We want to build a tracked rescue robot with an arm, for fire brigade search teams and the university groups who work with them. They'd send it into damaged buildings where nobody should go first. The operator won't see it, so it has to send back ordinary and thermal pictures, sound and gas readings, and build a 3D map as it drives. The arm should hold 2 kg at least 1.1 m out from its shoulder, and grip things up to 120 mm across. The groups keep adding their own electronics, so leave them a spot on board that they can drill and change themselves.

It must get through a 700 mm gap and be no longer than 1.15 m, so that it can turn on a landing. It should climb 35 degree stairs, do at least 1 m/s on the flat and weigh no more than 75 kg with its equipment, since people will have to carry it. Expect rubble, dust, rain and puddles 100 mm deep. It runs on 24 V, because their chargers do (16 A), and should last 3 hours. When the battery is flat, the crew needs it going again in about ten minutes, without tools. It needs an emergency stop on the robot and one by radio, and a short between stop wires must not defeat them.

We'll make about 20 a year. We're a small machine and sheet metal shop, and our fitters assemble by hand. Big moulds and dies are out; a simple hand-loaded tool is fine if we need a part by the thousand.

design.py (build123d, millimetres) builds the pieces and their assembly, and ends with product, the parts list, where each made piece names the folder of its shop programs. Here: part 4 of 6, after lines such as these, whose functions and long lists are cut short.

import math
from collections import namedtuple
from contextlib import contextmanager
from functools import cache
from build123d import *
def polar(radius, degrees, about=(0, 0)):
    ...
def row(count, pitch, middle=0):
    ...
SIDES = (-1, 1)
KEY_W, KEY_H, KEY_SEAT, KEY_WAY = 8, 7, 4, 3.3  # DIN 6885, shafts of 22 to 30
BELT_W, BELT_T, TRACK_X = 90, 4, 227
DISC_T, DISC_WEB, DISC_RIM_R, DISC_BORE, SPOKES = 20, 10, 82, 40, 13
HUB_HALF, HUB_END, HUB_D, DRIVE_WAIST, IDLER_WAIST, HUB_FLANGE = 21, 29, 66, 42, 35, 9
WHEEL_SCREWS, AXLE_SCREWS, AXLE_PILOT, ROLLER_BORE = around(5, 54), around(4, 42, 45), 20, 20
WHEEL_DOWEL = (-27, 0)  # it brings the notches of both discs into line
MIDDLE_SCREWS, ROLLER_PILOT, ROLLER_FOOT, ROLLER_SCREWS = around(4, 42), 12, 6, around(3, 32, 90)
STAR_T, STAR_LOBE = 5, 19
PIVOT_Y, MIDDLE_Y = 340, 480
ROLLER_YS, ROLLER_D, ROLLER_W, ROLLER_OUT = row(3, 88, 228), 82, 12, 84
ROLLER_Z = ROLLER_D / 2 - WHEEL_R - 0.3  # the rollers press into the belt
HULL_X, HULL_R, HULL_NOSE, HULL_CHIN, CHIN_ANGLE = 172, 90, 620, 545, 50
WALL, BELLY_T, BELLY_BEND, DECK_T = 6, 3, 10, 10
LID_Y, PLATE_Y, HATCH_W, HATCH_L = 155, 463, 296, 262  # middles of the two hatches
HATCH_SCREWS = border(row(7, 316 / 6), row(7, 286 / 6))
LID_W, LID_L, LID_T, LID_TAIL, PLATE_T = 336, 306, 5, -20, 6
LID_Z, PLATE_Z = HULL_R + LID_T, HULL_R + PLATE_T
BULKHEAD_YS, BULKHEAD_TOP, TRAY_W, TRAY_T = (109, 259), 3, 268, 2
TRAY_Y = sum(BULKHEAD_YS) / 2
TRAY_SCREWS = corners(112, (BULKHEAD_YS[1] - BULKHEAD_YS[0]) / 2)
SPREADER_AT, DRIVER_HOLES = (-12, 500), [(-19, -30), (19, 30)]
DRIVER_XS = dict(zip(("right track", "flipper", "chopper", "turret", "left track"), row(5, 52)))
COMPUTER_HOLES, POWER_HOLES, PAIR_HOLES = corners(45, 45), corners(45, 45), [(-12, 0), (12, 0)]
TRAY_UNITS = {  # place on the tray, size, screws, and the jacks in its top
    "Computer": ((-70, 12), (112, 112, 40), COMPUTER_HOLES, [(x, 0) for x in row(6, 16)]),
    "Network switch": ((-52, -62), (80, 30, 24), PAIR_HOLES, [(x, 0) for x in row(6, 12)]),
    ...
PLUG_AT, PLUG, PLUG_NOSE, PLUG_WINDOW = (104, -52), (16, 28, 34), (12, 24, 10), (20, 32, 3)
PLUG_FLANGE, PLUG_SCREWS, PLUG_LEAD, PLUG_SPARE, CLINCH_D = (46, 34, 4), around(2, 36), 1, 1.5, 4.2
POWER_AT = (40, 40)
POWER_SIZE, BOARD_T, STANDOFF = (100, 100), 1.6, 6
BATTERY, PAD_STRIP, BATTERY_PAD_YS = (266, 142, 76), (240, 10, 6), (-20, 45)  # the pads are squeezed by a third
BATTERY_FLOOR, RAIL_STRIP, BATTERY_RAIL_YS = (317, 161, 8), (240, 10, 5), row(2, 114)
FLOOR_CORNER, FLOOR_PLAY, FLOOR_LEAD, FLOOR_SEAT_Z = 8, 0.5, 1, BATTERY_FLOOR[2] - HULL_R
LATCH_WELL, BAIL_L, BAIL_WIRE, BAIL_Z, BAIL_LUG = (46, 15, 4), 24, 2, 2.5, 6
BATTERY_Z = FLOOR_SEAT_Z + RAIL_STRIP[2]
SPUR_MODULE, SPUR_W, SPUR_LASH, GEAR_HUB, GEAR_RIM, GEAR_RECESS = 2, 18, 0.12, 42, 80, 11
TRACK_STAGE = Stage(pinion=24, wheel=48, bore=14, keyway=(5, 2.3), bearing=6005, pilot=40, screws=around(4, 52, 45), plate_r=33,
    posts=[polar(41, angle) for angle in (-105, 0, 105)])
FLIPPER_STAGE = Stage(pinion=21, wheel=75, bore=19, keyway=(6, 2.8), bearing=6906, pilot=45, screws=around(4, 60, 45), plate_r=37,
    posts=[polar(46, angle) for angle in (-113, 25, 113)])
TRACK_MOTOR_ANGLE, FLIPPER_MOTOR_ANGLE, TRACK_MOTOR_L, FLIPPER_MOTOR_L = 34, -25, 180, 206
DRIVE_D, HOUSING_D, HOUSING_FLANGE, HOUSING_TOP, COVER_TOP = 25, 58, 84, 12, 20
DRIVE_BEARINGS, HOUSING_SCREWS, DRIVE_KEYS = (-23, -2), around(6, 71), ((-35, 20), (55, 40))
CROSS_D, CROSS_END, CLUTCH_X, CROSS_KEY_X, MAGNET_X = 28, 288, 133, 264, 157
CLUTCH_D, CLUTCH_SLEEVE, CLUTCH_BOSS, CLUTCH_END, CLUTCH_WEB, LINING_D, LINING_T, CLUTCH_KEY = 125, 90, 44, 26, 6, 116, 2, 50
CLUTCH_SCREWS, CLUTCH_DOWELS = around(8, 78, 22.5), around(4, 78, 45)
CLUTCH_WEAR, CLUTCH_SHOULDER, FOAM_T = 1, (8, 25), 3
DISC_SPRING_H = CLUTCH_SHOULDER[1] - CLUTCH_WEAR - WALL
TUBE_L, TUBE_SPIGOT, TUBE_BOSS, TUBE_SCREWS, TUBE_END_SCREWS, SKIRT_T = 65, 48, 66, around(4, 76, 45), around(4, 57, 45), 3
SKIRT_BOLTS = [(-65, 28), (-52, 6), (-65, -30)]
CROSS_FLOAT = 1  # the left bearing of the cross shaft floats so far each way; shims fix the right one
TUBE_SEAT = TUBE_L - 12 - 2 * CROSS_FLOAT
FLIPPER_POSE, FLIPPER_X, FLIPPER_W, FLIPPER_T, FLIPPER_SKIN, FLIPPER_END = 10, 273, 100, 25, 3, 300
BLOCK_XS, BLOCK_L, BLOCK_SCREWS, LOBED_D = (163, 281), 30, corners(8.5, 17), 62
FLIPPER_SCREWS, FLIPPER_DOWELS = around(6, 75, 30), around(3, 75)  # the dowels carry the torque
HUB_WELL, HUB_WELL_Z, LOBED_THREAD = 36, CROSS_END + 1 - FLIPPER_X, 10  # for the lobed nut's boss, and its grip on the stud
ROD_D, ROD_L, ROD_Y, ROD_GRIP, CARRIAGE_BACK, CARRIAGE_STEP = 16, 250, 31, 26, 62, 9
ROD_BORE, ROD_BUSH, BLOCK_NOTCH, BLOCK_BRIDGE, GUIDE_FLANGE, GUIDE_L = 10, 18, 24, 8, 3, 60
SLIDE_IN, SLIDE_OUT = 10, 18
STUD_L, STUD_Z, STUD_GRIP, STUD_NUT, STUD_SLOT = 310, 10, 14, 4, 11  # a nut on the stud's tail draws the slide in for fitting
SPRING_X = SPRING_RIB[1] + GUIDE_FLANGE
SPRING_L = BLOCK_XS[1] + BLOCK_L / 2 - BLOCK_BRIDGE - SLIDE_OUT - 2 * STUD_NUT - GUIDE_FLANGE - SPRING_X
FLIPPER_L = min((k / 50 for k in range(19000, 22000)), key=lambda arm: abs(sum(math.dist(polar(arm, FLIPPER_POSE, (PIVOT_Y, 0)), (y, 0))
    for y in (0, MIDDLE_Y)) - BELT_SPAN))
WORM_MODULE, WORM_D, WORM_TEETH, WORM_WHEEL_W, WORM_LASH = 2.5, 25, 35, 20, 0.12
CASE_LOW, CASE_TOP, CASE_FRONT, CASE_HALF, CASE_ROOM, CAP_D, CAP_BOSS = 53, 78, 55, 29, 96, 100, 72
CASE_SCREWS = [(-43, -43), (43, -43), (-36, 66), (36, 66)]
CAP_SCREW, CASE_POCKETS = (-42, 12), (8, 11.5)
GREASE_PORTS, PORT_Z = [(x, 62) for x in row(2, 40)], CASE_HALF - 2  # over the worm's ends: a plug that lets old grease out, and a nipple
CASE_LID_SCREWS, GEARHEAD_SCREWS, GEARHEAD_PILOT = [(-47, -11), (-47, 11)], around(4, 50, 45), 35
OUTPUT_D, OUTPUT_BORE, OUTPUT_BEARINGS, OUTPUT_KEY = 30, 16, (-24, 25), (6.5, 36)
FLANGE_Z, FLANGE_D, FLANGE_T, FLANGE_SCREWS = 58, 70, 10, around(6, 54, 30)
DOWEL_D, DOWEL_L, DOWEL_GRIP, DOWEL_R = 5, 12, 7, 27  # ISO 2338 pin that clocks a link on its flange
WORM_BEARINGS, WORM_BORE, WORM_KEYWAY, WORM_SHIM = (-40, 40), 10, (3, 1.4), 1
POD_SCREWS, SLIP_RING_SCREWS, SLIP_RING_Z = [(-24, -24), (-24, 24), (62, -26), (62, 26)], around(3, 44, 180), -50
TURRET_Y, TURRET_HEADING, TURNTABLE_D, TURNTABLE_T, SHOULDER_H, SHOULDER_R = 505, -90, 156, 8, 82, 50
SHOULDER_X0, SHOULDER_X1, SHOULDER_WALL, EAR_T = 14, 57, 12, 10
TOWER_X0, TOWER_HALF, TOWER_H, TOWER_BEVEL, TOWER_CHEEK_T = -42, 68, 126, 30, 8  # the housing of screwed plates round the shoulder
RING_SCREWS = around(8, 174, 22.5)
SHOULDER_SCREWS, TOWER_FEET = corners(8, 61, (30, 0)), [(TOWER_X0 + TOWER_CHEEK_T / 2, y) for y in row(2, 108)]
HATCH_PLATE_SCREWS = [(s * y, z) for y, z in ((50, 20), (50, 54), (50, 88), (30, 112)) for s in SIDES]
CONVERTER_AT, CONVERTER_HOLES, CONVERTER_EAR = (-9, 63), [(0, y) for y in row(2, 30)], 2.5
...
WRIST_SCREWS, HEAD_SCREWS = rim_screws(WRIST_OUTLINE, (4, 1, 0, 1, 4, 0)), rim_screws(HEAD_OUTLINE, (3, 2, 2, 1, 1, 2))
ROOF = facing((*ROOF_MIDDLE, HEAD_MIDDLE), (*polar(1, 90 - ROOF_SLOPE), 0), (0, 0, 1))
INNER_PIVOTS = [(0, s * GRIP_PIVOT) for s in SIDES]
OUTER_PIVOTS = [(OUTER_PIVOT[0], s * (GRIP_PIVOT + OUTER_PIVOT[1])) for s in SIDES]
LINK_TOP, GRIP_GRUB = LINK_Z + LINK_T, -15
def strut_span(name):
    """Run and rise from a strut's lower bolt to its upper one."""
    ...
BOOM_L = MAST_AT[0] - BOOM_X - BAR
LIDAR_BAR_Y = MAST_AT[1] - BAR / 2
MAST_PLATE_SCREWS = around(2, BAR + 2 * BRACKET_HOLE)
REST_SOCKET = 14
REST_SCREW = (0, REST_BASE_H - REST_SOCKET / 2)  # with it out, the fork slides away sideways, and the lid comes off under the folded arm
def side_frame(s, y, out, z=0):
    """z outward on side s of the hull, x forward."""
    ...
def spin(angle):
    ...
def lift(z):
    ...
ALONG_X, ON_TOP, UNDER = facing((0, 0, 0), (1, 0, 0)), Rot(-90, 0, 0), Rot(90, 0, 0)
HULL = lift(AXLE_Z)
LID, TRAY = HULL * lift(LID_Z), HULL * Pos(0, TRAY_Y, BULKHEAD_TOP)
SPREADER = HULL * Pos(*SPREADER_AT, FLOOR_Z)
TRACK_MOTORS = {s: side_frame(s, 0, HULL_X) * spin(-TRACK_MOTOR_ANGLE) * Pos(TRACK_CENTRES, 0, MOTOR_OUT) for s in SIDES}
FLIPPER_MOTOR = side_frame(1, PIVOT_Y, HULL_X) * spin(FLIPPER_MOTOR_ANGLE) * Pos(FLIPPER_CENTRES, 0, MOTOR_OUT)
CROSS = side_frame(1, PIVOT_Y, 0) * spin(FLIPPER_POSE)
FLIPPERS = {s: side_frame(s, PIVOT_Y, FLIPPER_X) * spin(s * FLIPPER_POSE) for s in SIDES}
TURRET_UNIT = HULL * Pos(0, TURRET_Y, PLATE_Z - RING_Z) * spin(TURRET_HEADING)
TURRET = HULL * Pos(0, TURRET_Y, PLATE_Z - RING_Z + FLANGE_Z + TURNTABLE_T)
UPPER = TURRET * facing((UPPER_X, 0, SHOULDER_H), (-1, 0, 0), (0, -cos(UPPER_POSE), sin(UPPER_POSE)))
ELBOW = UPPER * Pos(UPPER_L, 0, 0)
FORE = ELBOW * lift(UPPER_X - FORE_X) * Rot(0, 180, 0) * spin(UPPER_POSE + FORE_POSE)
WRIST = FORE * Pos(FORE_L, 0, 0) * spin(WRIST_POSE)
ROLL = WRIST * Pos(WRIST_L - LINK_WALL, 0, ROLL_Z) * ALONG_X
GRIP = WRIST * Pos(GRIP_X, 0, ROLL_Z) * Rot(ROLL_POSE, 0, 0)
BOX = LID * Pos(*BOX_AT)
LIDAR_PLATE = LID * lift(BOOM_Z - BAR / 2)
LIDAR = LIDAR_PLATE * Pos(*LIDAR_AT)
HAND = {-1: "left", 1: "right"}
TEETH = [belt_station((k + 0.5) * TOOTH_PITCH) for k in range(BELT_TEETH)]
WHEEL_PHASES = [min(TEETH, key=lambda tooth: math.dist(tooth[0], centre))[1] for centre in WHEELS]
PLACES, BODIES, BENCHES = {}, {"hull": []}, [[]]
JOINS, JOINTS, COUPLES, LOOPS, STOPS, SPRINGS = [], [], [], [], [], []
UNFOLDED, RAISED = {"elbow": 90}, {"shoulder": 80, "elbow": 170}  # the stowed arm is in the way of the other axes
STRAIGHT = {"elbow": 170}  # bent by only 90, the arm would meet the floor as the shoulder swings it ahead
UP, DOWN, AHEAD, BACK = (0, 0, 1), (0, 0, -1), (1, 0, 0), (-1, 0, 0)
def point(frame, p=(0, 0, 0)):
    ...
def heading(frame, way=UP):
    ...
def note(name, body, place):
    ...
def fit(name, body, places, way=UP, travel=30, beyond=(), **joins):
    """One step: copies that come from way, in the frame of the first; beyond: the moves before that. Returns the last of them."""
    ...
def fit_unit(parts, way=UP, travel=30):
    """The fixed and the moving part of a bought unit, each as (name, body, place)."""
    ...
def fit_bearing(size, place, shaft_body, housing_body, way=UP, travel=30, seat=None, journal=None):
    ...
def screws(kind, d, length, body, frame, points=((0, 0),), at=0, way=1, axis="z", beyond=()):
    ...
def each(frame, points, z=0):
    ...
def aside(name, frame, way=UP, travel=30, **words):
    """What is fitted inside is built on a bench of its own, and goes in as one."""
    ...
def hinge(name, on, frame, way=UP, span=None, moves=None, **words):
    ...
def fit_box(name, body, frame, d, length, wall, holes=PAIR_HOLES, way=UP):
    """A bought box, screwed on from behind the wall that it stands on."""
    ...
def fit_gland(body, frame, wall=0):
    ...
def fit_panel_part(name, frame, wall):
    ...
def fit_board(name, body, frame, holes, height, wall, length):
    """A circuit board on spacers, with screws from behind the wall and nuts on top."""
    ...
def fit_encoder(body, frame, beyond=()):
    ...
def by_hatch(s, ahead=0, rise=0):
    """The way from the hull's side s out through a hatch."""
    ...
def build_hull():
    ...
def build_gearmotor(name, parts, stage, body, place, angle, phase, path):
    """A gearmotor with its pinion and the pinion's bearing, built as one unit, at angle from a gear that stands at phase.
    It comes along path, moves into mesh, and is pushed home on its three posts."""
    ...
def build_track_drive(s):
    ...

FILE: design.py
def build_wheel(body, frame, hub, star=False):
    """Returns the hub and its two discs, along the frame's z."""
    hub, discs = fit(hub, body, frame), []
    for face in (FLIP, Location()):
        fit("Dowel", body, frame * face * Pos(*WHEEL_DOWEL, HUB_HALF - DOWEL_GRIP), press=hub)
        discs.append(fit("Wheel disc", body, frame * face * lift(HUB_HALF)))
        if face is FLIP or not star:
            screws("Button", 5, 20, body, frame * face, WHEEL_SCREWS, HUB_HALF + DISC_WEB)
    return hub, discs


def build_idler(body, on, frame):
    """A free wheel on an axle that points along the frame's z."""
    with aside(body, frame, travel=85):
        hub, discs = build_wheel(body, frame, "Idler hub")
        fit_bearing(6804, frame * FLIP * lift(HUB_END - 7), on, body, seat=hub)
        fit("Idler spacer", on, frame * lift(7 - HUB_END), travel=65)
        fit_bearing(6804, frame * lift(HUB_END - 7), on, body, seat=hub)
    fit("Axle washer", on, frame * lift(HUB_END))
    screws("Cap", 8, 16, on, frame, at=HUB_END + 2)
    hinge(body, on, frame)
    return discs


def build_flipper_drive():
    clutch, springs = CROSS * lift(CLUTCH_X), -CLUTCH_HALF - WALL - DISC_SPRING_H

    def fit_lining(z):
        fit("Clutch lining", "flipper", clutch * lift(z), DOWN, 40)
        fit("Clutch seal", "flipper", clutch * lift(z + (LINING_T - FOAM_T) / 2), DOWN, 40)  # it keeps the teeth's grease off the lining

    with aside("clutch", HULL, [(-30, 0, 0), (0, 70, 0), (0, 0, 180)]):
        hub = fit("Clutch hub", "flipper", clutch)
        fit("Dowel", "flipper", each(clutch, CLUTCH_DOWELS, CLUTCH_WEAR - CLUTCH_HALF + DOWEL_GRIP - DOWEL_L), DOWN, press=hub)
        fit_lining(CLUTCH_WEB / 2)
        gear = fit("Flipper gear", "flipper", clutch * lift(-SPUR_W / 2), DOWN, 40)
        fit_lining(-CLUTCH_HALF)
        fit("Clutch plate", "flipper", clutch * lift(-CLUTCH_HALF - WALL), DOWN)
        fit("Clutch spring", "flipper", each(clutch, CLUTCH_SCREWS, springs), DOWN)
        fit("Clutch screw", "flipper", [clutch * spot for spot in spots(CLUTCH_SCREWS, springs, -1)], travel=40)
    with aside("cross shaft", CROSS, DOWN, CROSS_END + HULL_X + 5):
        shaft = fit("Cross shaft", "flipper", CROSS)
        fit(f"Key {CLUTCH_KEY}", "flipper", clutch * Pos(CROSS_D / 2, 0, 0), AHEAD)
        fit("Magnet ring", "flipper", CROSS * lift(-MAGNET_X - 1.5), DOWN, 160, glue=shaft)
    # The shaft still turns freely, and is turned until this screw faces the hatch.
    screws("Set", 5, 5, "flipper", clutch, [(0, CLUTCH_GRUB)], CROSS_D / 2 + KEY_H - KEY_SEAT + 5, 1, "x", [heading(clutch, (70, 0, 0)), *by_hatch(1)])
    for s in SIDES:
        frame = side_frame(s, PIVOT_Y, HULL_X)
        with aside(f"{HAND[s]} tube", frame, travel=140):
            tube = fit("Flipper tube", "hull", frame)
            fit("Flipper seal", "hull", frame * lift(TUBE_SEAT - 7.5), press=tube)
            if s > 0:
                fit("Cross shaft bush", "hull", frame * lift(1 - WALL), DOWN, press=tube)
        screws("Cap", 5, 12, "hull", frame, TUBE_SCREWS, 6)
        if s > 0:
            fit("Bearing shim", "hull", frame * lift(TUBE_SEAT), travel=75)
        fit_bearing(6005, frame * lift(TUBE_SEAT + CROSS_FLOAT), "flipper", "hull", travel=75, journal=shaft)
        if s > 0:
            fit("Bearing shim", "hull", frame * lift(TUBE_L - CROSS_FLOAT), travel=75)
    hinge("flipper", "hull", CROSS, span=[-45 - FLIPPER_POSE, 70 - FLIPPER_POSE], after=UNFOLDED)
    driver = build_gearmotor("Flipper motor", ("Flipper motor plate", "Flipper pinion", "Flipper pinion support"), FLIPPER_STAGE, "flipper pinion",
        FLIPPER_MOTOR, FLIPPER_MOTOR_ANGLE, FLIPPER_POSE, [(0, 36, 16), (-30, 0, 0), (0, 0, 190)])
    COUPLES.append({"follows": "flipper pinion", "drive": "flipper", "ratio": -FLIPPER_STAGE.wheel / FLIPPER_STAGE.pinion, "between": [driver, gear]})


def build_stub_axles(s):
    frame, middle = side_frame(s, 0, HULL_X) * spin(90 - 90 * s), side_frame(s, MIDDLE_Y, TRACK_X)
    posts = [(s * y, ROLLER_Z) for y in ROLLER_YS]
    fit("Roller post", "hull", each(frame, posts))
    screws("Cap", 5, 12, "hull", frame, at_each(posts, ROLLER_SCREWS), ROLLER_FOOT)
    fit("Idler axle", "hull", middle)
    screws("Cap", 5, 16, "hull", middle, MIDDLE_SCREWS, AXLE_FACE + 8)


def build_flipper(s):
    frame, slide = FLIPPERS[s], f"{HAND[s]} tensioner"
    tip, hub = frame * Pos(FLIPPER_L, 0, 0), frame * spin(180)
    spring = frame * Pos(SPRING_X, 0, STUD_Z) * ALONG_X
    axle = tip * lift(TRACK_X - FLIPPER_X) * FLIP

    def fit_block(name, k, turn, holes, travel):
        place = frame * Pos(BLOCK_XS[k], 0, 0) * spin(turn)
        with aside(f"{HAND[s]} {name.lower()} at {turn}", frame, BACK, travel):
            guide = fit(name, "flipper", place)
            fit("Guide bush", "flipper", [place * spot for spot in spots(holes, -BLOCK_L / 2, 1, "x")], travel=35, press=guide)
        return guide

    fit("Key 40", "flipper", hub * Pos(DRIVE_D / 2, 0, CROSS_KEY_X - FLIPPER_X), AHEAD, 6)
    with aside(f"{HAND[s]} flipper", frame, travel=110):
        fit("Carriage", slide, tip)
        fit("Guide rod", slide, [tip * spot for spot in spots(ROD_HOLES, ROD_GRIP - CARRIAGE_BACK, -1, "x")])
        screws("Set", 6, 6, slide, tip, CARRIAGE_GRUBS, FLIPPER_T)
        fit("Tension stud", slide, spring * lift(FLIPPER_L - CARRIAGE_BACK + STUD_GRIP - SPRING_X), DOWN)
        behind = BLOCK_XS[1] + BLOCK_L / 2 + SLIDE_IN
        *_, back = [fit("Stud nut", slide, spring * lift(x - SPRING_X), DOWN, STUD_L) for x in (FLIPPER_L - CARRIAGE_BACK - STUD_NUT,
            behind + STUD_NUT, behind)]
        outer = fit_block("Guide block", 1, 180, ROD_HOLES, 250)
        front, _ = [fit("Stud nut", slide, spring * lift(SPRING_L + GUIDE_FLANGE + z), DOWN, 220) for z in (STUD_NUT, 0)]
        fit("Spring guide", slide, spring * lift(SPRING_L) * FLIP, travel=220)
        coil = fit("Tension spring", "flipper", spring, DOWN, 220)
        fit("Spring guide", "flipper", spring, DOWN, 110)
        for turn in (0, 180):
            fit_block("Bush block", 0, turn, ROD_HOLES[1:], 130)
        fit("Flipper arm", "flipper", frame)
        screws("Button", 5, 12, "flipper", frame, at_each([(x, 0) for x in BLOCK_XS], BLOCK_SCREWS), FLIPPER_T)
        with aside(f"{HAND[s]} flipper hub", hub, DOWN):
            flange = fit("Flipper hub", "flipper", hub)
            fit("Dowel", "flipper", each(hub, FLIPPER_DOWELS, FLIPPER_T - DOWEL_L), press=flange)
        screws("Button", 5, 12, "flipper", frame, FLIPPER_SCREWS, FLIPPER_T)
        fit("Idler axle", slide, axle)
        screws("Button", 5, 25, slide, tip, AXLE_SCREWS, FLIPPER_T)
        discs = build_idler(f"{HAND[s]} front wheel", slide, axle * spin(-s * (WHEEL_PHASES[2] - FLIPPER_POSE)))
    screws("Set", 8, 25, "flipper", hub, at=HUB_WELL_Z + LOBED_THREAD)
    fit("Lobed nut", "flipper", hub)
    JOINTS.insert(-1, {"name": slide, "type": "slide", "on": "flipper", "moves": slide, "at": point(tip), "axis": heading(tip, AHEAD),
        "range": [-SLIDE_IN, SLIDE_OUT]})
    STOPS.extend({"joint": slide, "at": at, "between": [stop, outer]} for at, stop in ((-SLIDE_IN, back), (SLIDE_OUT, front)))
    SPRINGS.append({"copy": coil, "from": ["flipper", point(spring)], "to": [slide, point(spring, (0, 0, SPRING_L))]})
    return discs[::-1]


def build_belt(s):
    # It is endless, gets its cleats on the bench, and is laid on with the front wheel taken off
    band = note("Track belt band", "hull", side_frame(1, 0, s * TRACK_X))
    BENCHES[-1].append({"put": [band], "in_place": "wound"})
    for at, normal in TEETH[::2]:
        fit("Track belt cleat", "hull", HULL * facing((s * TRACK_X, *at), (0, *polar(1, normal)), AHEAD) * lift(BELT_T / 2), glue=band)
    return band


def build_running_gear(s):
    track, frame = f"{HAND[s]} track", side_frame(s, 0, TRACK_X) * spin(s * WHEEL_PHASES[0])
    z, length = DRIVE_KEYS[1]
    fit(f"Key {length}", track, frame * Pos(DRIVE_D / 2, 0, z + AXLE_FACE), AHEAD, 6)
    with aside(f"{HAND[s]} drive wheel", frame, travel=105):
        _, rear = build_wheel(track, frame, "Drive hub", star=True)
        fit("Wheel star", track, frame * lift(HUB_HALF + DISC_WEB))
        screws("Countersunk", 5, 25, track, frame, WHEEL_SCREWS, HUB_HALF + DISC_WEB + STAR_T)
    fit("Dome nut", track, frame * lift(HUB_HALF + DISC_WEB + STAR_T))
    middle, rollers = build_idler(f"{HAND[s]} middle wheel", "hull", side_frame(s, MIDDLE_Y, TRACK_X) * spin(s * WHEEL_PHASES[1])), []
    side, bolts = side_frame(s, PIVOT_Y, HULL_X), [(x, s * y) for x, y in SKIRT_BOLTS]
    fit("Skirt bolt", "hull", each(side, bolts), travel=8)
    fit("Skirt plate", "hull", side_frame(1, PIVOT_Y, s * (HULL_X + TUBE_L) - SKIRT_T * (s < 0)), (0, 0, s), 65)
    screws("Button", 4, 12, "hull", side, TUBE_END_SCREWS + bolts, TUBE_L + SKIRT_T)
    for k, y in enumerate(ROLLER_YS, 1):
        body, place = f"{HAND[s]} roller {k}", side_frame(s, y, HULL_X + ROLLER_OUT, ROLLER_Z) * spin(-90 * s)
        with aside(body, place):
            rollers.append(fit("Roller", body, place))
            fit_bearing(6000, place * lift(-8), "hull", body, seat=rollers[-1])
        fit("Roller washer", "hull", place)
        screws("Button", 5, 12, "hull", place, at=1.2)
        hinge(body, "hull", place)
    front = build_flipper(s)
    band = build_belt(s)
    # One row of teeth runs in the wheels' inner discs, and the other in their outer discs.
    for follows, wheel, drive, driver in (("middle wheel", middle[0], "track", rear[0]), ("front wheel", front[1], "track", rear[1]),
            ("roller 1", rollers[0], "track", rear[1]), ("roller 2", rollers[1], "middle wheel", middle[1]), ("roller 3", rollers[2], "front wheel", front[0])):
        COUPLES.append({"follows": f"{HAND[s]} {follows}", "drive": f"{HAND[s]} {drive}", "between": [wheel, driver], "belt": band})


def build_electronics():
    slots = {name: (x, 0) for name, x in DRIVER_XS.items()}
    fit("Base motor controller", "hull", each(SPREADER, [at for name, at in slots.items() if name != "chopper"], WALL), [(0, 26, 24), (0, 0, 160)])
    fit("Brake chopper", "hull", SPREADER * Pos(*slots["chopper"], WALL), travel=180)
    screws("Cap", 3, 10, "hull", SPREADER, at_each(slots.values(), DRIVER_HOLES), WALL + 5)
    top = TRAY * lift(TRAY_T)
    with aside("tray", HULL, [(0, 1.5, 0), (0, 0, 130)]):
        tray = fit("Tray", "hull", TRAY)
        fit("Clinch nut", "hull", [place * FLIP for place in each(TRAY, TRAY_NUTS)], press=tray)
        for name, (at, _, holes, _) in TRAY_UNITS.items():
            fit_box(name, "hull", top * Pos(*at), 3, 8, TRAY_T, holes)
        fit_board("Power board", "hull", top * Pos(*POWER_AT), POWER_HOLES, STANDOFF, TRAY_T, 12)
    screws("Cap", 4, 10, "hull", top, TRAY_SCREWS)
    fit("Battery plug", "hull", top * Pos(*PLUG_AT), travel=110)
    screws("Button", 3, 8, "hull", top, TRAY_NUTS, PLUG_FLANGE[2])


def build_battery():
    """The cassette goes into the finished robot from below, and is changed the same way, by hand."""
    floor, pack = HULL * Pos(0, TRAY_Y, FLOOR_SEAT_Z) * FLIP, HULL * Pos(0, TRAY_Y, BATTERY_Z)
    with aside("battery cassette", floor, travel=100):
        plate = fit("Battery floor", "hull", floor, DOWN)
        fit("Battery seal", "hull", floor, DOWN, glue=plate)
        # Seal and rails are bonded with contact adhesive, on primed faces.
        rails = [fit("Battery rail", "hull", pack * Pos(0, y, -RAIL_STRIP[2]), glue=plate) for y in BATTERY_RAIL_YS]
        battery = fit("Battery", "hull", pack, glue=rails)
        fit("Battery pad", "hull", [pack * Pos(0, y, BATTERY[2]) for y in BATTERY_PAD_YS], glue=battery)
    JOINS.append(["Battery plug-1", battery, "press"])  # its sprung contacts grip
    for place in (floor * place for place in latch_places(BATTERY_FLOOR[2] - LATCH_WELL[2])):
        fit("Latch stud", "hull", place, travel=16)
        BENCHES[-1][-1]["turn"] = {"at": point(place), "axis": heading(place), "angle": 90}
        fit("Latch bail", "hull", place, travel=5)  # it comes with its stud, and is only folded down here


def build_worm_unit(name, frame, body, out, angle, hand=1):
    """The case goes on body, the output shaft on out, turned by angle; hand is -1 where the motor lies toward -x."""
    rotor, line = f"{name} worm", frame * facing((0, WORM_Y, 0), (hand, 0, 0), (0, -1, 0))
    turning, shaft = line * spin(hand * WORM_TEETH * (angle - 90)), frame * spin(angle)
    case = fit("Worm case" if hand > 0 else "Elbow case", body, frame)
    fit_bearing(32906, frame * lift(WHEEL_HUB[0]) * FLIP, out, body, DOWN, 60, seat=case)
    fit_bearing(7003, line * lift(WORM_BEARINGS[0] + 10) * FLIP, rotor, body, DOWN, 100)
    with aside(f"{name} output", frame, travel=75):
        output = fit("Output shaft", out, shaft)
        fit("Dowel", out, shaft * Pos(DOWEL_R, 0, FLANGE_Z - DOWEL_GRIP), press=output)
        with aside(f"{name} cap", frame, DOWN, 90):
            cap = fit("Bearing cap", body, frame * spin(math.degrees(math.atan2(CAP_SCREW[1], hand * CAP_SCREW[0]))))
            fit("Output seal", body, frame * lift(OUTPUT_BEARINGS[1] + 12.5), DOWN, press=cap)
            fit("Output shim", body, frame * lift(OUTPUT_BEARINGS[1] + 12), DOWN)
            fit_bearing(32906, frame * lift(OUTPUT_BEARINGS[1]), out, body, DOWN, seat=cap)
        for turn in (0, 180):
            fit(f"Key {OUTPUT_KEY[1]}", out, shaft * spin(turn) * Pos(OUTPUT_D / 2, 0, OUTPUT_KEY[0]), [(KEY_SEAT + 0.5, 0, 0), (0, 0, -5), (25, 0, 0)])
        wheel = fit("Worm wheel", out, shaft, DOWN, 70)
    fit("Output seal", body, frame * lift(-CASE_HALF), DOWN, press=case)
    for fitting, port in zip(("Relief plug", "Grease nipple"), each(frame, GREASE_PORTS, PORT_Z)):
        fit(fitting, body, port)
    fit("Nut washer", out, frame * lift(OUTPUT_NUT), DOWN)
    fit("Lock nut", out, shaft * lift(OUTPUT_NUT - 7), DOWN)
    with aside(rotor, line, travel=100, lead=WORM_LEAD, at=point(line)):  # it is screwed in through the wheel's throat
        worm = fit("Worm", rotor, turning)
        fit_bearing(7003, line * lift(WORM_BEARINGS[1]), rotor, body, journal=worm)
    fit("Worm shim", body, line * lift(WORM_BEARINGS[1] + 10))
    fit_unit([("Arm motor case", body, line * lift(CASE_FRONT) * FLIP), ("Arm motor shaft", rotor, turning * lift(CASE_FRONT) * FLIP)], DOWN)
    screws("Cap", 4, 12, body, line, GEARHEAD_SCREWS, CASE_FRONT + 4)
    fit("Magnet ring", out, frame * lift(OUTPUT_NUT - 10.5), DOWN, glue=output)
    fit_encoder(body, frame * lift(-CASE_HALF) * spin(90 - 90 * hand) * FLIP)
    hinge(rotor, body, line, (0, 0, hand))
    COUPLES.append({"follows": rotor, "drive": name, "ratio": WORM_TEETH * (1 if body == "hull" else -1), "between": [worm, wheel]})
    return output


def build_turret():
    plate, unit = HULL * Pos(0, TURRET_Y, PLATE_Z), TURRET_UNIT
    hinge("turret", "hull", unit, after=RAISED)
    with aside("turret plate", HULL, [(0, 0, 2), (0, 25, 0), (0, 0, 125)]):
        output = build_worm_unit("turret", unit, "hull", "turret", 0)
        fit("Slip ring bracket", "hull", unit, DOWN)
        screws("Cap", 5, 30, "hull", unit, CASE_SCREWS[:2], SLIP_RING_Z, -1)
        _, rotor = fit_unit([("Slip ring case", "hull", unit * lift(SLIP_RING_Z)), ("Slip ring rotor", "turret", unit * lift(SLIP_RING_Z))], DOWN, 35)
        JOINS.append([rotor, output, "glue"])
        fit("Tapping screw", "hull", [unit * spot for spot in spots(SLIP_RING_SCREWS, SLIP_RING_Z - 2.5, -1)], travel=11)
        with aside("sealed plate", HULL, travel=40):
            fit("Turret plate", "hull", plate)
            fit("Hatch seal", "hull", HULL * Pos(0, PLATE_Y, HULL_R), DOWN)
        seat = fit("Turret ring", "hull", unit)
        fit("Access plug", "hull", each(unit, GREASE_PORTS, RING_Z + RING_T), press=seat)
        screws("Cap", 5, 20, "hull", unit, CASE_SCREWS, RING_Z + RING_T)
        screws("Button", 5, 10, "hull", unit, RING_SCREWS, RING_Z + RING_T)
        fit_bearing(6816, unit * lift(TILT_BEARING), "turret", "hull", seat=seat)
        fit("Trunk seal", "turret", TURRET * lift(3 - TURNTABLE_T), press=output)
        with aside("turntable", TURRET):
            fit("Turntable", "turret", TURRET)
            fit("Shoulder cheek", "turret", TURRET)
            screws("Cap", 4, 16, "turret", TURRET, TOWER_FEET, -TURNTABLE_T, -1)
        screws("Countersunk", 6, 16, "turret", TURRET, turret_unit_points(FLANGE_SCREWS))
        fit("Shoulder block", "turret", TURRET)
        screws("Cap", 6, 16, "turret", TURRET, SHOULDER_SCREWS, EAR_T)
    screws("Button", 4, 12, "hull", plate, at_each([(0, PLATE_Y - TURRET_Y)], HATCH_SCREWS))


def build_shoulder_housing():
    for name, edge in zip(TOWER_PLATES, TOWER_EDGES):
        face = TURRET * tower_face(*edge)
        if name == "back":
            with aside("shoulder back", face):
                fit("Shoulder back", "turret", face)
                *glands, seat = [TURRET * spot for spot in spots([*TOWER_GLANDS, CONVERTER_AT], -TOWER_HALF - SKIN_T, -1, "y")]
                for place in glands:
                    fit_gland("turret", place, SKIN_T)
                fit("Head converter", "turret", seat)
                screws("Button", 3, 8, "turret", seat, CONVERTER_HOLES, CONVERTER_EAR)
                fit("Nut M3", "turret", each(seat * FLIP, CONVERTER_HOLES, SKIN_T))
        else:
            fit(f"Shoulder {name}", "turret", face)
        screws("Button", 3, 8, "turret", face, tower_screws(*edge), SKIN_T)
    hatch = TURRET * facing((TOWER_X0, 0, 0), BACK, (0, -1, 0))
    fit("Shoulder hatch", "turret", hatch)
    screws("Button", 3, 8, "turret", hatch, HATCH_PLATE_SCREWS, SKIN_T)

def build_upper_arm():
    body = "upper arm"
    hinge("shoulder", "turret", UPPER, span=[0, 180], moves=body, after=STRAIGHT)
    hinge("elbow", body, ELBOW, DOWN, [0, 200], "forearm")  # from 206 on, the gripper would meet the floor behind the stowed upper arm
    with aside(body, UPPER, DOWN, 30):
        wall = fit("Upper arm left", body, UPPER * lift(CASE_HALF))
        fit("Access plug", body, each(UPPER, both_ends(UPPER_PLUGS), UPPER_HALF), press=wall)
        for name, frame, out, angle, hand in (("shoulder", UPPER, "turret", -UPPER_POSE, 1), ("elbow", ELBOW, "forearm", -UPPER_POSE - FORE_POSE, -1)):
            with aside(f"{name} unit", frame, DOWN, 40):
                build_worm_unit(name, frame, body, out, angle, hand)
        fit("Upper arm right", body, UPPER * Pos(UPPER_L, 0, -CASE_HALF) * Rot(0, 180, 0))
        for s in SIDES:
            screws("Button", 5, 16, body, UPPER, both_ends(CASE_SCREWS), s * UPPER_HALF, s)
        screws("Button", 4, 12, body, UPPER, both_ends([CAP_SCREW]), UPPER_HALF)
        for pod, frame in (("Shoulder pod", UPPER * FLIP), ("Encoder pod", ELBOW * Rot(0, 180, 0))):
            fit(pod, body, frame * lift(UPPER_HALF))
            screws("Cap", 3, 10, body, frame, POD_SCREWS, UPPER_HALF + 5)
        bottom, top = UPPER * Pos(0, -CASE_LOW, 0) * UNDER, UPPER * Pos(0, CASE_TOP, 0) * ON_TOP
        with aside("upper arm bottom", bottom):
            fit("Upper arm bottom", body, bottom)
            for x in ARM_DRIVER_XS:
                fit_box("Arm motor controller", body, bottom * Pos(x, 0, 0) * FLIP * spin(90), 3, 6, SKIN_T, DRIVER_HOLES)
            fit_box("Arm breakers", body, bottom * Pos(UPPER_L / 2, 0, 0) * FLIP, 3, 8, SKIN_T)
            for place in each(bottom, UPPER_GLANDS, SKIN_T):
                fit_gland(body, place, SKIN_T)
        screws("Button", 3, 8, body, bottom, UPPER_BOTTOM_SCREWS, SKIN_T)
        fit("Upper arm top", body, top)
        screws("Button", 3, 8, body, top, UPPER_TOP_SCREWS, SKIN_T)
    screws("Cap", 6, 20, "turret", TURRET, at_each([(0, SHOULDER_H)], FLANGE_SCREWS), SHOULDER_X1 - SHOULDER_WALL, -1, "x")


def build_forearm():
    body, tip, top = "forearm", FORE * Pos(FORE_L, 0, 0), FORE * Pos(0, FORE_R + SKIN_T, 0) * ON_TOP
    with aside(body, FORE, DOWN):
        side = fit("Forearm right", body, FORE * lift(FORE_HALF))
        fit("Wrist grommet", body, tip * lift(FORE_OUT), press=side)
        fit("Forearm wall", body, FORE, DOWN)
        screws("Button", 4, 12, body, FORE, FORE_WALL_SCREWS, FORE_OUT)
    screws("Cap", 6, 16, body, FORE, FLANGE_SCREWS, FORE_HALF, -1)
    with aside("forearm skin", FORE, DOWN, 70):
        skin = fit("Forearm skin", body, FORE)
        for name, x in FORE_FITTINGS.items():
            fit_box(name, body, top * Pos(x, 0, 0), 3, 8, SKIN_T)
        fit("Access plug", body, [FORE * spot for spot in spots(DETECTOR_SCREWS, -FORE_R - SKIN_T, -1, "y")], press=skin)
        for x in FORE_GLAND_XS:
            fit_gland(body, top * Pos(x, 0, 0), SKIN_T)
    with aside("forearm left", FORE, DOWN, 55):
        fit("Forearm left", body, FORE * lift(-FORE_HALF), DOWN)
        fit_unit([("Wrist actuator case", body, tip * FLIP * lift(FORE_HALF)), ("Wrist actuator output", "wrist", WRIST * FLIP * lift(FORE_HALF))], DOWN)
        screws("Button", 4, 12, body, tip, TILT_DRIVE.screws, -FORE_OUT, -1)
    screws("Button", 4, 12, body, FORE, FORE_WALL_SCREWS, -FORE_OUT, -1)
    for s, points in zip(SIDES, (FORE_BOTTOM_SCREWS, FORE_TOP_SCREWS)):
        screws("Button", 3, 8, body, FORE, points, s * (FORE_R + SKIN_T), s, "y")


def build_wrist():
    body, rolled, side = "wrist", ROLL * spin(ROLL_POSE), WRIST * lift(WRIST_LEFT)
    neck = rolled * lift(ROLL_DRIVE.out)
    hinge(body, "forearm", WRIST, span=row(2, WRIST_SWING, -WRIST_POSE), after=RAISED)
    hinge("head", body, neck, after=UNFOLDED)
    with aside(body, WRIST, DOWN, 5):
        fit("Wrist housing", body, WRIST)
        build_head()
        with aside("roll actuator", WRIST, [(-ROLL_DRIVE.out - NECK_FLOOR - 1, 0, 0), (0, 0, -WRIST_W)]):
            fit_unit([("Roll actuator case", body, ROLL), ("Roll actuator output", "head", rolled)])
            fit_unit([("Head slip ring case", body, ROLL), ("Head slip ring rotor", "head", rolled)], DOWN, 70)
            screws("Button", 3, 8, body, ROLL, CAPSULE_SCREWS, -ACTUATOR_L - CAPSULE_FLANGE, -1)
        screws("Button", 3, 12, body, ROLL, ROLL_DRIVE.screws, LINK_WALL)
        fit("Gripper neck", "head", neck)
        screws("Cap", 3, 16, "head", neck, ROLL_DRIVE.out_screws, NECK_FLOOR)
        screws("Set", 4, 12, "head", neck, [(0, NECK_GRUB)], -(HOLLOW_D - 0.1) / 2 - 12, -1, "y")
        fit("Gripper body", "head", GRIP, AHEAD)
        screws("Cap", 4, 12, "head", GRIP, NECK_SCREWS, BODY_BACK + BODY_WALL, 1, "x")
        with aside("gripper", GRIP, AHEAD, 110):
            build_gripper()
        screws("Cap", 4, 40, "head", GRIP, GRIP_SCREWS, BODY_BACK, -1, "x")  # driven with the gripper rolled level
    screws("Button", 4, 12, body, WRIST, TILT_DRIVE.out_screws, WRIST_RIGHT - LINK_WALL, -1)
    with aside("wrist cover", side, DOWN):
        fit("Wrist cover", body, side)
        fit_box("Gripper controller", body, side * Pos(*GRIP_DRIVER_AT, -SKIN_T) * FLIP, 3, 8, SKIN_T)
    screws("Button", 3, 8, body, side, WRIST_SCREWS, -SKIN_T, -1)


def build_gripper():
    line = GRIP * ALONG_X
    turning = line * spin(-GRIP_TEETH * (GRIP_POSE + GRIP_PHASE + 90))
    cranks = {s: GRIP * Pos(*at) * spin(s * GRIP_POSE) for s, at in zip(SIDES, INNER_PIVOTS)}
    rockers = {s: GRIP * Pos(*at) * spin(s * GRIP_POSE) for s, at in zip(SIDES, OUTER_PIVOTS)}
    jaw = {-1: "lower", 1: "upper"}
    fit("Gripper base", "head", GRIP)
    fit_unit([("Gripper motor case", "head", line * lift(GRIP_BACK)), ("Gripper motor shaft", "gripper worm", turning * lift(GRIP_BACK))], DOWN)
    screws("Cap", 3, 16, "head", line, GRIP_MOTOR_SCREWS, GRIP_BACK + GRIP_BASE_T)
    fit("Thrust washer", "head", line * lift(GRIP_BACK + GRIP_BASE_T - THRUST_DEPTH))
    with aside("palm", line):
        worm = fit("Gripper worm", "gripper worm", turning)
        with aside("palm bearing", line):
            palm = fit("Gripper palm", "head", GRIP)
            fit_bearing("30_8", line * lift(PALM_BACK), "gripper worm", "head", DOWN, seat=palm, journal=worm)
    screws("Set", 4, 4, "gripper worm", turning, [(0, GRIP_GRUB)], 6.5, 1, "x")
    wheels = {}
    for s in SIDES:
        body, place = f"{jaw[s]} crank", cranks[s] * spin(GRIP_PHASE)
        with aside(body, GRIP, (0, s, 0), 60):
            shaft = fit("Finger shaft", body, place)
            wheels[s] = fit("Finger wheel", body, place)
            fit("Wheel pin", body, place * Pos(-GRIP_WHEEL_HUB / 2, 0, GRIP_PIN_Z) * ALONG_X, press=shaft)
    for face in (FLIP, Location()):
        cheek = fit("Gripper cheek", "head", GRIP * face * lift(GRIP_HALF))
        screws("Countersunk", 4, 12, "head", GRIP * face, CHEEK_SCREWS, GRIP_HALF + CHEEK_T)
        if face is FLIP:
            fit("Gripper guard", "head", [GRIP, GRIP * FLIP], glue=cheek)
            for s in SIDES:
                fit("Finger pivot", f"{jaw[s]} rocker", rockers[s])
    for s in SIDES:
        body, finger = f"{jaw[s]} finger", cranks[s] * Pos(LINK_L, 0, 0) * spin(-s * GRIP_POSE) * Rot(90 - 90 * s, 0, 0)
        pins = [(0, 0), OUTER_PIVOT]
        for face in (FLIP, Location()):
            for name, link, frame in (("Inner link", f"{jaw[s]} crank", cranks[s]), ("Outer link", f"{jaw[s]} rocker", rockers[s])):
                fit(name, link, frame * face * lift(LINK_Z))
                fit("Pivot washer", link, frame * face * lift(LINK_TOP))
                screws("Button", 3, 8, link, frame * face, at=LINK_TOP + 2)
            if face is FLIP:
                with aside(body, GRIP):
                    tip = fit("Finger", body, finger)
                    fit("Finger pin", body, each(finger, pins), travel=45, press=tip)
                    fit("Finger pad", body, finger * Pos(FINGER_L - PAD_L / 2, FINGER_FACE, 0) * UNDER, glue=tip)
        for end in SIDES:
            screws("Button", 4, 6, body, finger, pins, end * (LINK_TOP + PIN_PROUD), end)
        hinge("gripper" if s > 0 else "lower crank", "head", cranks[s], span=[GRIP_SHUT, 35] if s > 0 else [-35, -GRIP_SHUT], moves=f"{jaw[s]} crank")
        hinge(f"{jaw[s]} rocker", "head", rockers[s])
        hinge(body, f"{jaw[s]} crank", finger)
        LOOPS.append({"between": [f"{jaw[s]} rocker", body], "at": point(finger, OUTER_PIVOT), "axis": heading(GRIP)})
    hinge("gripper worm", "head", line)
    COUPLES.append({"follows": "gripper worm", "drive": "gripper", "ratio": -GRIP_TEETH, "between": [worm, wheels[1]]})
    COUPLES.append({"follows": "lower crank", "drive": "gripper worm", "ratio": 1 / GRIP_TEETH, "between": [wheels[-1], worm]})


def build_head():
    body, side, tier = "wrist", WRIST * lift(HEAD_LEFT), WRIST * ROOF

    def fit_sealed(name, size, x, y, z, way):
        place = WRIST * facing((x, y, z), way, UP)
        fit(name, body, place)
        screws("Button", 3, 10, body, place, end_screws(size), UNIT_EAR)

    fit_sealed("Junction box", JUNCTION_SIZE, WRIST_TAIL, 0, WRIST_MIDDLE, BACK)
    with aside("sensor head", WRIST, (0, 1, 0)):
        box = fit("Head box", body, WRIST)
        for name, (y, z, window) in CAMERAS.items():
            place = WRIST * Pos(HEAD_X1 - LINK_WALL, y, z) * ALONG_X
            fit(f"{name.title()} camera", body, place, [(0, 0, -3.5), (0, -HEAD_W, 0)])
            screws("Button", 3, 12, body, place, camera_screws(window), LINK_WALL)
            fit(f"{name.title()} window", body, place * lift(LINK_WALL - 2), glue=box)
        fit_sealed("Depth camera", DEPTH_SIZE, HEAD_X1, DEPTH_Y, HEAD_MIDDLE, AHEAD)
        fit_sealed("Lookout camera", LOOKOUT_SIZE, ROOF_END[0], LOOKOUT_Y, HEAD_MIDDLE, BACK)
        for spot in spots(HEAD_GLANDS, HEAD_X0, -1, "x"):
            fit_gland(body, WRIST * spot)
        with aside("head cover", side, DOWN):
            fit("Head cover", body, side)
            fit_box("Sensor hub", body, side * Pos(*SENSOR_HUB_AT), 3, 8, SKIN_T)
        screws("Button", 3, 8, body, side, HEAD_SCREWS, -SKIN_T, -1)
        for bolt, name, thickness in (("Low board", "Microphone board", BOARD_T), ("High board", "Sensor board", BOARD_T), ("Shade", "Shade plate", SKIN_T)):
            fit(f"{bolt} bolt", body, each(tier, SENSOR_HOLES), travel=8)
            fit(name, body, tier * lift(SPACER_BOLTS[bolt][2]))
            tier = tier * lift(SPACER_BOLTS[bolt][2] + thickness)
        screws("Button", 3, 6, body, tier, SENSOR_HOLES)
    screws("Button", 4, 10, body, WRIST, APRON_SCREWS, WRIST_RIGHT - LINK_WALL, -1)


def sealed_screws(d, length, points):
    """Up through the lid, each on a bonded seal."""
    fit(f"Bonded seal M{d}", "hull", each(LID, points, -LID_T - BONDED_T), DOWN)
    screws("Cap", d, length, "hull", LID, points, -LID_T - BONDED_T, -1)


def fit_bracket(frame, way, travel):
    """A corner bracket against a profile, whose slot nut slides in along way; its other leg is screwed to a plate or another profile."""
    fit("Slot nut", "hull", frame * facing((0, 0, BAR / 2), AHEAD, way), AHEAD, travel)
    fit("Corner bracket", "hull", frame, AHEAD)
    screws("Button", 5, 8, "hull", frame, [(0, BAR / 2)], 3, 1, "x")


def build_strut(name):
    """Cut square, and bolted into a bracket on its bar and one on the mast; their slot nuts slide in from the right and from above."""
    foot, height, turn = STRUTS[name]
    low, high = LID * Pos(*foot, BAR), LID * Pos(*MAST_AT, height) * spin(turn) * facing((BAR / 2, 0, 0), AHEAD, UP)
    fit("Slot nut", "hull", low, AHEAD, 100)
    fit("Slot nut", "hull", high, AHEAD, MAST_L)
    brackets, half = [low * spin(turn), high], CLEVIS_GAP / 2 + CLEVIS_T
    for place in brackets:
        fit("Strut bracket", "hull", place)
        screws("Button", 5, 8, "hull", place, at=CLEVIS_T)
    fit(f"{name} strut", "hull", brackets[0] * lift(CLEVIS_EYE) * Rot(0, -math.degrees(math.atan2(*strut_span(name))), 0) * lift(-BAR / 2), AHEAD)
    for place in brackets:
        bolt = facing(point(place, (0, 0, CLEVIS_EYE)), BACK if turn else (0, -1, 0))
        screws("Button", 5, 35, "hull", bolt, at=half)
        fit("Nut M5", "hull", bolt * FLIP * lift(half), travel=10)


def build_mast():
    mast, (x, y) = LID * Pos(*MAST_AT, BAR), MAST_AT
    fit("Rear bar", "hull", LID * Pos(REAR_BAR[0], y, BAR / 2) * ALONG_X)
    for foot, way in zip(FOOT_XS, (BACK, AHEAD)):
        heel = LID * facing((foot, y - BAR / 2, BAR / 2), (0, -1, 0), way)
        fit("Slot nut", "hull", heel, AHEAD, 50)
        fit("Mast foot", "hull", heel)
        fit("Corner bracket", "hull", LID * Pos(foot, FOOT_Y) * spin(-90), AHEAD)
        screws("Button", 5, 25, "hull", heel, at=FOOT_L + 3)
    screws("Button", 5, 8, "hull", LID, FOOT_SCREWS, 3)
    fit("Front bar", "hull", LID * Pos(FRONT_BAR[0], FRONT_BAR_Y, BAR / 2) * ALONG_X)
    screws("Button", 5, 25, "hull", LID, FRONT_BAR_SCREWS[:1], BAR)
    fit("Mast", "hull", mast)
    screws("Countersunk", 5, 35, "hull", LID, [MAST_AT], -LID_T, -1)
    for name in STRUTS:
        build_strut(name)
    screws("Button", 5, 25, "hull", LID, FRONT_BAR_SCREWS[1:], BAR)
    fit("Boom", "hull", LID * facing((x - BAR / 2, y, BOOM_Z), BACK))
    screws("Button", 5, 30, "hull", LID, [(y, BOOM_Z)], x + BAR / 2, 1, "x")
    knee = LID * Pos(x - BAR / 2, y, BOOM_Z + BAR / 2) * spin(180)
    fit("Slot nut", "hull", knee * Pos(BRACKET_HOLE, 0, 0), AHEAD, BOOM_L)
    fit_bracket(knee, UP, MAST_L + BAR - BOOM_Z)
    screws("Button", 5, 8, "hull", knee, [(BRACKET_HOLE, 0)], 3)
    for turn in (0, 180):
        fit_bracket(mast * lift(MAST_L) * spin(turn) * Pos(BAR / 2, 0, 0) * FLIP, DOWN, 20)
    fit("Mast plate", "hull", mast * lift(MAST_L))
    screws("Button", 5, 12, "hull", mast, at=MAST_L + LIDAR_PLATE_T)
    for at in MAST_PLATE_SCREWS:
        screws("Button", 5, 8, "hull", mast, [at], MAST_L - 3, -1)
    corner = LID * facing((BOOM_X + BAR / 2, y + BAR / 2, BOOM_Z), (0, 1, 0))
    fit("Slot nut", "hull", corner * Pos(BRACKET_HOLE, 0, 0), BACK)
    fit("Lidar bar", "hull", LID * facing((BOOM_X, LIDAR_BAR_Y, BOOM_Z), (0, 1, 0)), BACK)
    screws("Button", 5, 30, "hull", LID, [(y, BOOM_Z)], BOOM_X - BAR / 2, -1, "x")
    fit_bracket(corner, UP, BOOM_END - y)
    screws("Button", 5, 8, "hull", corner, [(BRACKET_HOLE, 0)], 3)
    fit("Lidar plate", "hull", LIDAR_PLATE, DOWN)
    screws("Button", 5, 25, "hull", LIDAR_PLATE, [(BOOM_X, BOOM_SCREW_Y)], BAR)
    fit("Lidar post", "hull", LIDAR_PLATE * Pos(BOOM_X, STUB_Y, BAR))
    screws("Button", 5, 35, "hull", LIDAR_PLATE, [(BOOM_X, STUB_Y)], -LIDAR_PLATE_T, -1)
    fit_box("Lidar interface", "hull", LIDAR_PLATE * Pos(*LIDAR_BOX_AT) * spin(-90), 3, 10, LIDAR_PLATE_T)
    with aside("lidar", LIDAR):
        disc = LIDAR * spin(LIDAR_POSE) * lift(LIDAR_MOTOR_H)
        fit_unit([("Lidar motor case", "hull", LIDAR), ("Lidar motor rotor", "lidar", LIDAR * spin(LIDAR_POSE))])
        fit("Lidar disc", "lidar", disc)
        screws("Cap", 3, 10, "lidar", disc, LIDAR_ROTOR_SCREWS, LIDAR_FOOT)
        fit_box("Lidar", "lidar", disc * LIDAR_SEAT.location, 4, 10, LIDAR_PLATE_T, LIDAR_SCREWS)
    screws("Button", 3, 10, "hull", LIDAR, LIDAR_MOTOR_SCREWS, -LIDAR_PLATE_T, -1, beyond=[(0, 0, -LIDAR_MOTOR_DROP)])
    hinge("lidar", "hull", LIDAR)


def build_box():
    fit("Box tub", "hull", BOX, glue="Lid-1")  # a bed of polyurethane sealant keeps water out of the holes in its floor
    fit("Box bolt", "hull", each(BOX, BOX_SCREWS, BOX_WALL), travel=100)  # from over the tub's rim
    with aside("box cover", BOX, travel=50):  # it is screwed on, so that the box opens
        cover = fit("Box cover", "hull", BOX * lift(BOX_H - BOX_WALL))
        fit("Box grommet", "hull", BOX * Pos(*BOX_GLANDS[0], BOX_H), press=cover)
        fit("Stop collar", "hull", BOX * Pos(*STOP_AT, BOX_H))
        fit_panel_part("Stop button", BOX * Pos(*STOP_AT, BOX_H + 1), BOX_WALL + 1)
    fit("Bonded seal M4", "hull", each(BOX, BOX_SCREWS, BOX_H))
    fit("Box strap", "hull", BOX * lift(BOX_H + BONDED_T))
    for points, z in ((BOX_SCREWS[::2], BOX_H + BONDED_T), (BOX_SCREWS[1::2], BOX_H + BONDED_T + STRAP_T)):
        screws("Button", 4, 12, "hull", BOX, points, z)


def build_lid():
    with aside("lid", LID):
        fit("Lid", "hull", LID)
        fit("Hatch seal", "hull", HULL * Pos(0, LID_Y, HULL_R), DOWN)
        for at in LID_GLANDS[:2] + LID_BOX_GLANDS:
            fit_gland("hull", LID * Pos(*at))
        fit("Charging gland", "hull", LID * Pos(*LID_GLANDS[2]))
        fit("Hull vent", "hull", LID * Pos(*VENT_AT))
        fit_panel_part("Main switch", LID * Pos(*MAIN_SWITCH_AT), LID_T)
        holder = LID * Pos(*CHARGE_AT)
        with aside("charging socket", holder):
            fit("Socket holder", "hull", holder)
            fit("Charging socket", "hull", holder * Pos(0, -HOLDER_T, CHARGE_Z) * UNDER)
            fit("Gland nut", "hull", holder * Pos(0, HOLDER_T, CHARGE_Z) * ON_TOP)
        screws("Button", 4, 8, "hull", holder, HOLDER_SCREWS, HOLDER_T)
        for name, at in (("Radio", RADIO_AT), ("Radio stop", MODEM_AT)):
            fit(name, "hull", LID * Pos(*at))
            sealed_screws(4, 12, at_each([at], PAIR_HOLES))
        fit("Rest base", "hull", LID * Pos(*REST_AT))
        sealed_screws(6, 16, [REST_AT])
        build_mast()
        build_box()
    for at in at_each([(0, LID_Y)], HATCH_SCREWS):
        screws("Button", 4, 10, "hull", LID, [at])
    fit("Rest fork", "hull", LID * Pos(*REST_AT, REST_BASE_H - REST_SOCKET) * UNDER, (0, 1, 0))
    screws("Countersunk", 5, 35, "hull", LID * Pos(*REST_AT), [REST_SCREW], -REST_D / 2, -1, "y")


def build_robot():
    build_hull()
    for s in SIDES:
        build_stub_axles(s)
    paths = {1: [(0, 0, -6), (-44, 0, 0), (0, 0, 83), (0, 6, 0), (0, 0, 140)], -1: [(0, 8, 0), (44, 0, 0), (0, 0, 120)]}
    gears = {s: build_track_drive(s) for s in SIDES}
    for s in SIDES[::-1]:
        body = f"{HAND[s]} pinion"
        driver = build_gearmotor("Track motor", ("Motor plate", "Pinion", "Pinion support"), TRACK_STAGE, body, TRACK_MOTORS[s], -TRACK_MOTOR_ANGLE,
            s * WHEEL_PHASES[0], paths[s])
        COUPLES.append({"follows": body, "drive": f"{HAND[s]} track", "ratio": -TRACK_STAGE.wheel / TRACK_STAGE.pinion, "between": [driver, gears[s]]})
    build_flipper_drive()
    build_electronics()
    build_turret()
    build_lid()
    build_upper_arm()
    build_shoulder_housing()
    build_forearm()
    build_wrist()
    for s in SIDES:
        build_running_gear(s)
    build_battery()


def placed(name, piece):
    return [place * piece for place in PLACES[name]]


# ---------------------------------------------------------------- pieces
SHEET, BILLET, STRONG, C45, STAINLESS = "aluminium 5052-H32", "aluminium 6061-T6", "aluminium 7075-T6", "steel C45", "stainless steel 303"
ALLOY = "alloy steel 42CrMo4"  # as sold, quenched and tempered to 30 HRC
BLACK, BRIGHT, POWDER, STEEL, BLACK_PLASTIC = "#202022 anodised aluminium", "aluminium", "black paint", "blackened steel", "black plastic"
MADE = {  # material and finish: pieces
    (SHEET, POWDER): ["Hull belly", "Hull side left", "Hull side right", "Bulkhead", "Heat spreader", "Battery floor", "Deck frame", "Lid", "Turret plate",
        "Battery frame"],
    (SHEET, BLACK): ["Shoulder hatch", "Shoulder front", "Shoulder slope", "Shoulder top", "Shoulder back", "Upper arm top", "Upper arm bottom",
        "Forearm skin", "Wrist cover", "Head cover"],
    (SHEET, "white paint"): ["Shade plate"],
    (SHEET, BRIGHT): ["Tray", "Skirt plate", "Mast plate"],
    (BILLET, BLACK): ["Drive hub", "Idler hub", "Drive housing", "Seal cover", "Flipper tube", "Flipper arm", "Guide block", "Carriage", "Worm case",
        "Elbow case", "Bearing cap", "Turret ring", "Turntable", "Shoulder block", "Upper arm left", "Upper arm right", "Forearm left",
        "Forearm right", "Forearm wall", "Shoulder cheek", "Wrist housing", "Head box", "Gripper neck", "Gripper body", "Lidar plate",
        "Gripper base", "Gripper cheek", "Gripper palm", "Outer link", "Bush block"],
    (BILLET, BRIGHT): ["Idler spacer", "Inner spacer", "Outer spacer", "Motor plate", "Pinion support", "Spring guide", "Roller post", "Wheel star",
        "Inner link", "Pivot washer", "Rest base", "Flipper motor plate", "Flipper pinion support"],
    (STRONG, BRIGHT): ["Flipper hub", "Lobed nut", "Idler axle", "Motor post"],
    ("aluminium 6063-T6", BRIGHT): ["Mast", "Rear bar", "Front bar", "Front strut", "Side strut", "Boom", "Lidar bar", "Lidar post",
        "Mast foot", "Strut bracket"],
    (C45, STEEL): ["Clutch plate", "Nut washer"],
    (ALLOY, STEEL): ["Track gear", "Pinion", "Flipper pinion", "Flipper gear", "Clutch hub"],
    (ALLOY, "nickel"): ["Cross shaft", "Output shaft"],
    (STAINLESS, "stainless steel"): ["Drive shaft", "Finger pivot", "Finger shaft", "Finger pin"],
    ("spring steel", "zinc steel"): ["Tension spring"],
    ("PA6", BLACK_PLASTIC): ["Wheel disc"],
    ("acetal (POM)", "#7d8388 plastic"): ["Roller"],
    ("acetal (POM)", BLACK_PLASTIC): ["Rest fork"],
    ("PA12", BLACK_PLASTIC): ["Tail camera bay", "Nose camera bay", "Encoder pod", "Shoulder pod", "Slip ring bracket", "Socket holder", "Finger",
        "Gripper guard", "Lidar disc"],
    ("rubber NBR", "black rubber"): ["Finger pad", "Track belt cleat"],
    ("FR4", "green plastic"): ["Power board", "Encoder board"],
    ("FR4", "#b5202c plastic"): ["Sensor board", "Microphone board"],
}
SCREW_STANDARDS = {"Cap": "ISO4762", "Button": "ISO7380", "Countersunk": "ISO10642", "Set": "ISO4026"}
BEARINGS = {"30_8": (8, 22, 11), 6000: (10, 26, 8), 7003: (17, 35, 10, 0.5, 0.32), 6005: (25, 47, 12), 6804: (20, 32, 7),
    6906: (30, 47, 9), 7005: (25, 47, 12, 0.5, 0.32), 6816: (80, 100, 10, 0.5, 0.32, 0.5), 32906: (30, 47, 12, 0.7, 0.5)}
PITCHES = {3: 0.5, 4: 0.7, 5: 0.8, 6: 1, 12: 1.5, 16: 1.5, 22: 1.5, 30: 1.5}


def tapped(d, points, start, end, male=False):
    return [{"male": male, "d": d, "pitch": PITCHES[d], "from": [x, y, start], "to": [x, y, end]} for x, y in points]


def bought(name, grams, finish=BLACK_PLASTIC, threads=(), **words):
    return {"bought": name, "grams": grams, "finish": finish, **({"threads": threads} if threads else {}), **words}


def unit(first, second, name, grams, threads=((), ()), finish=BLACK):
    return {first: bought(name, grams[0], finish, threads[0]), second: bought(name, grams[1], "steel", threads[1])}


def actuator_threads(drive):
    return (tapped(drive.screw, drive.screws, 0, -10) + tapped(3, CAPSULE_SCREWS, -ACTUATOR_L, 8 - ACTUATOR_L),
        tapped(drive.screw, drive.out_screws, drive.out, drive.out - 10))


AXIS = [(0, 0)]
BOUGHT = {
    "Track belt band": bought("endless steel-corded polyurethane belt 90 x 4 x 2184 with welded drive teeth, pitch 26, back ground for bonding", 1400,
        "black rubber", material="TPU", inside="#d9d9d2 plastic"),
    # The worm sets are a gear maker's matched pairs, with their bores and journals finished to order.
    "Worm": bought("worm shaft, module 2.5, one start, 16MnCr5 case-hardened to 60 HRC and ground", 235, "steel", material="case-hardening steel 16MnCr5"),
    "Worm wheel": bought("throated worm wheel, module 2.5, 35 teeth, spun-cast CuSn12Ni", 830, "bronze", material="phosphor bronze"),
    "Gripper worm": bought("worm shaft, module 1.25, one start, stainless 420 hardened to 54 HRC and ground", 29, "stainless steel",
        [{"male": False, "d": 4, "pitch": PITCHES[4], "from": [6.5, 0, GRIP_GRUB], "to": [2, 0, GRIP_GRUB]}], material="stainless steel 420"),
    "Finger wheel": bought("throated worm wheel, module 1.25, 22 teeth, spun-cast CuSn12Ni", 57, "bronze", material="phosphor bronze"),
    **unit("Track motor case", "Track motor shaft", "brushless gear motor 24 V 400 W, planetary 16:1, with spring brake and encoder", (2600, 60),
        (tapped(5, TRACK_STAGE.screws, 0, -12), ())),
    **unit("Flipper motor case", "Flipper motor shaft", "brushless gear motor 24 V 250 W, planetary 169:1 for 84 N m, 126 N m peak, with spring brake and encoder",
        (3300, 160), (tapped(5, FLIPPER_STAGE.screws, 0, -12), ())),
    **unit("Arm motor case", "Arm motor shaft", "brushless gear motor 24 V 120 W, planetary 74:1, with spring brake and encoder", (920, 20)),

    **unit("Gripper motor case", "Gripper motor shaft", "brushless gear motor 24 V 30 W, planetary 35:1, with spring brake and encoder", (390, 6),
        (tapped(3, GRIP_MOTOR_SCREWS, 0, -8), ())),
    **unit("Wrist actuator case", "Wrist actuator output", "hollow-shaft actuator 24 V 60 W, strain wave 100:1, with brake, encoder and driver",
        (650, 200), actuator_threads(TILT_DRIVE)),
    **unit("Roll actuator case", "Roll actuator output", "hollow-shaft actuator 24 V 30 W, strain wave 100:1, with brake, encoder and driver",
        (370, 100), actuator_threads(ROLL_DRIVE)),
    **unit("Lidar motor case", "Lidar motor rotor", "direct-drive gimbal motor 24 V 10 W, with driver, encoder and slip ring for 24 V and Ethernet", (110, 70),
        (tapped(3, LIDAR_MOTOR_SCREWS, 0, 5), tapped(3, LIDAR_ROTOR_SCREWS, LIDAR_MOTOR_H, LIDAR_MOTOR_H - 8))),
    **unit("Slip ring case", "Slip ring rotor", "slip ring 24 V, 2 x 40 A and 2 x 5 A, with CAN, two torque-off lines and Ethernet", (110, 30), finish=BLACK_PLASTIC),
    **unit("Head slip ring case", "Head slip ring rotor", "flanged capsule slip ring 24 V, 14 rings: 3 x 6 A for a motor's phases, 2 for its brake and 9 for its sensors",
        (14, 7), finish=BLACK_PLASTIC),
    "Base motor controller": bought("brushless motor controller 24 V 30 A, 60 A peak, CAN, with two-channel safe torque off and brake output", 130, BRIGHT),
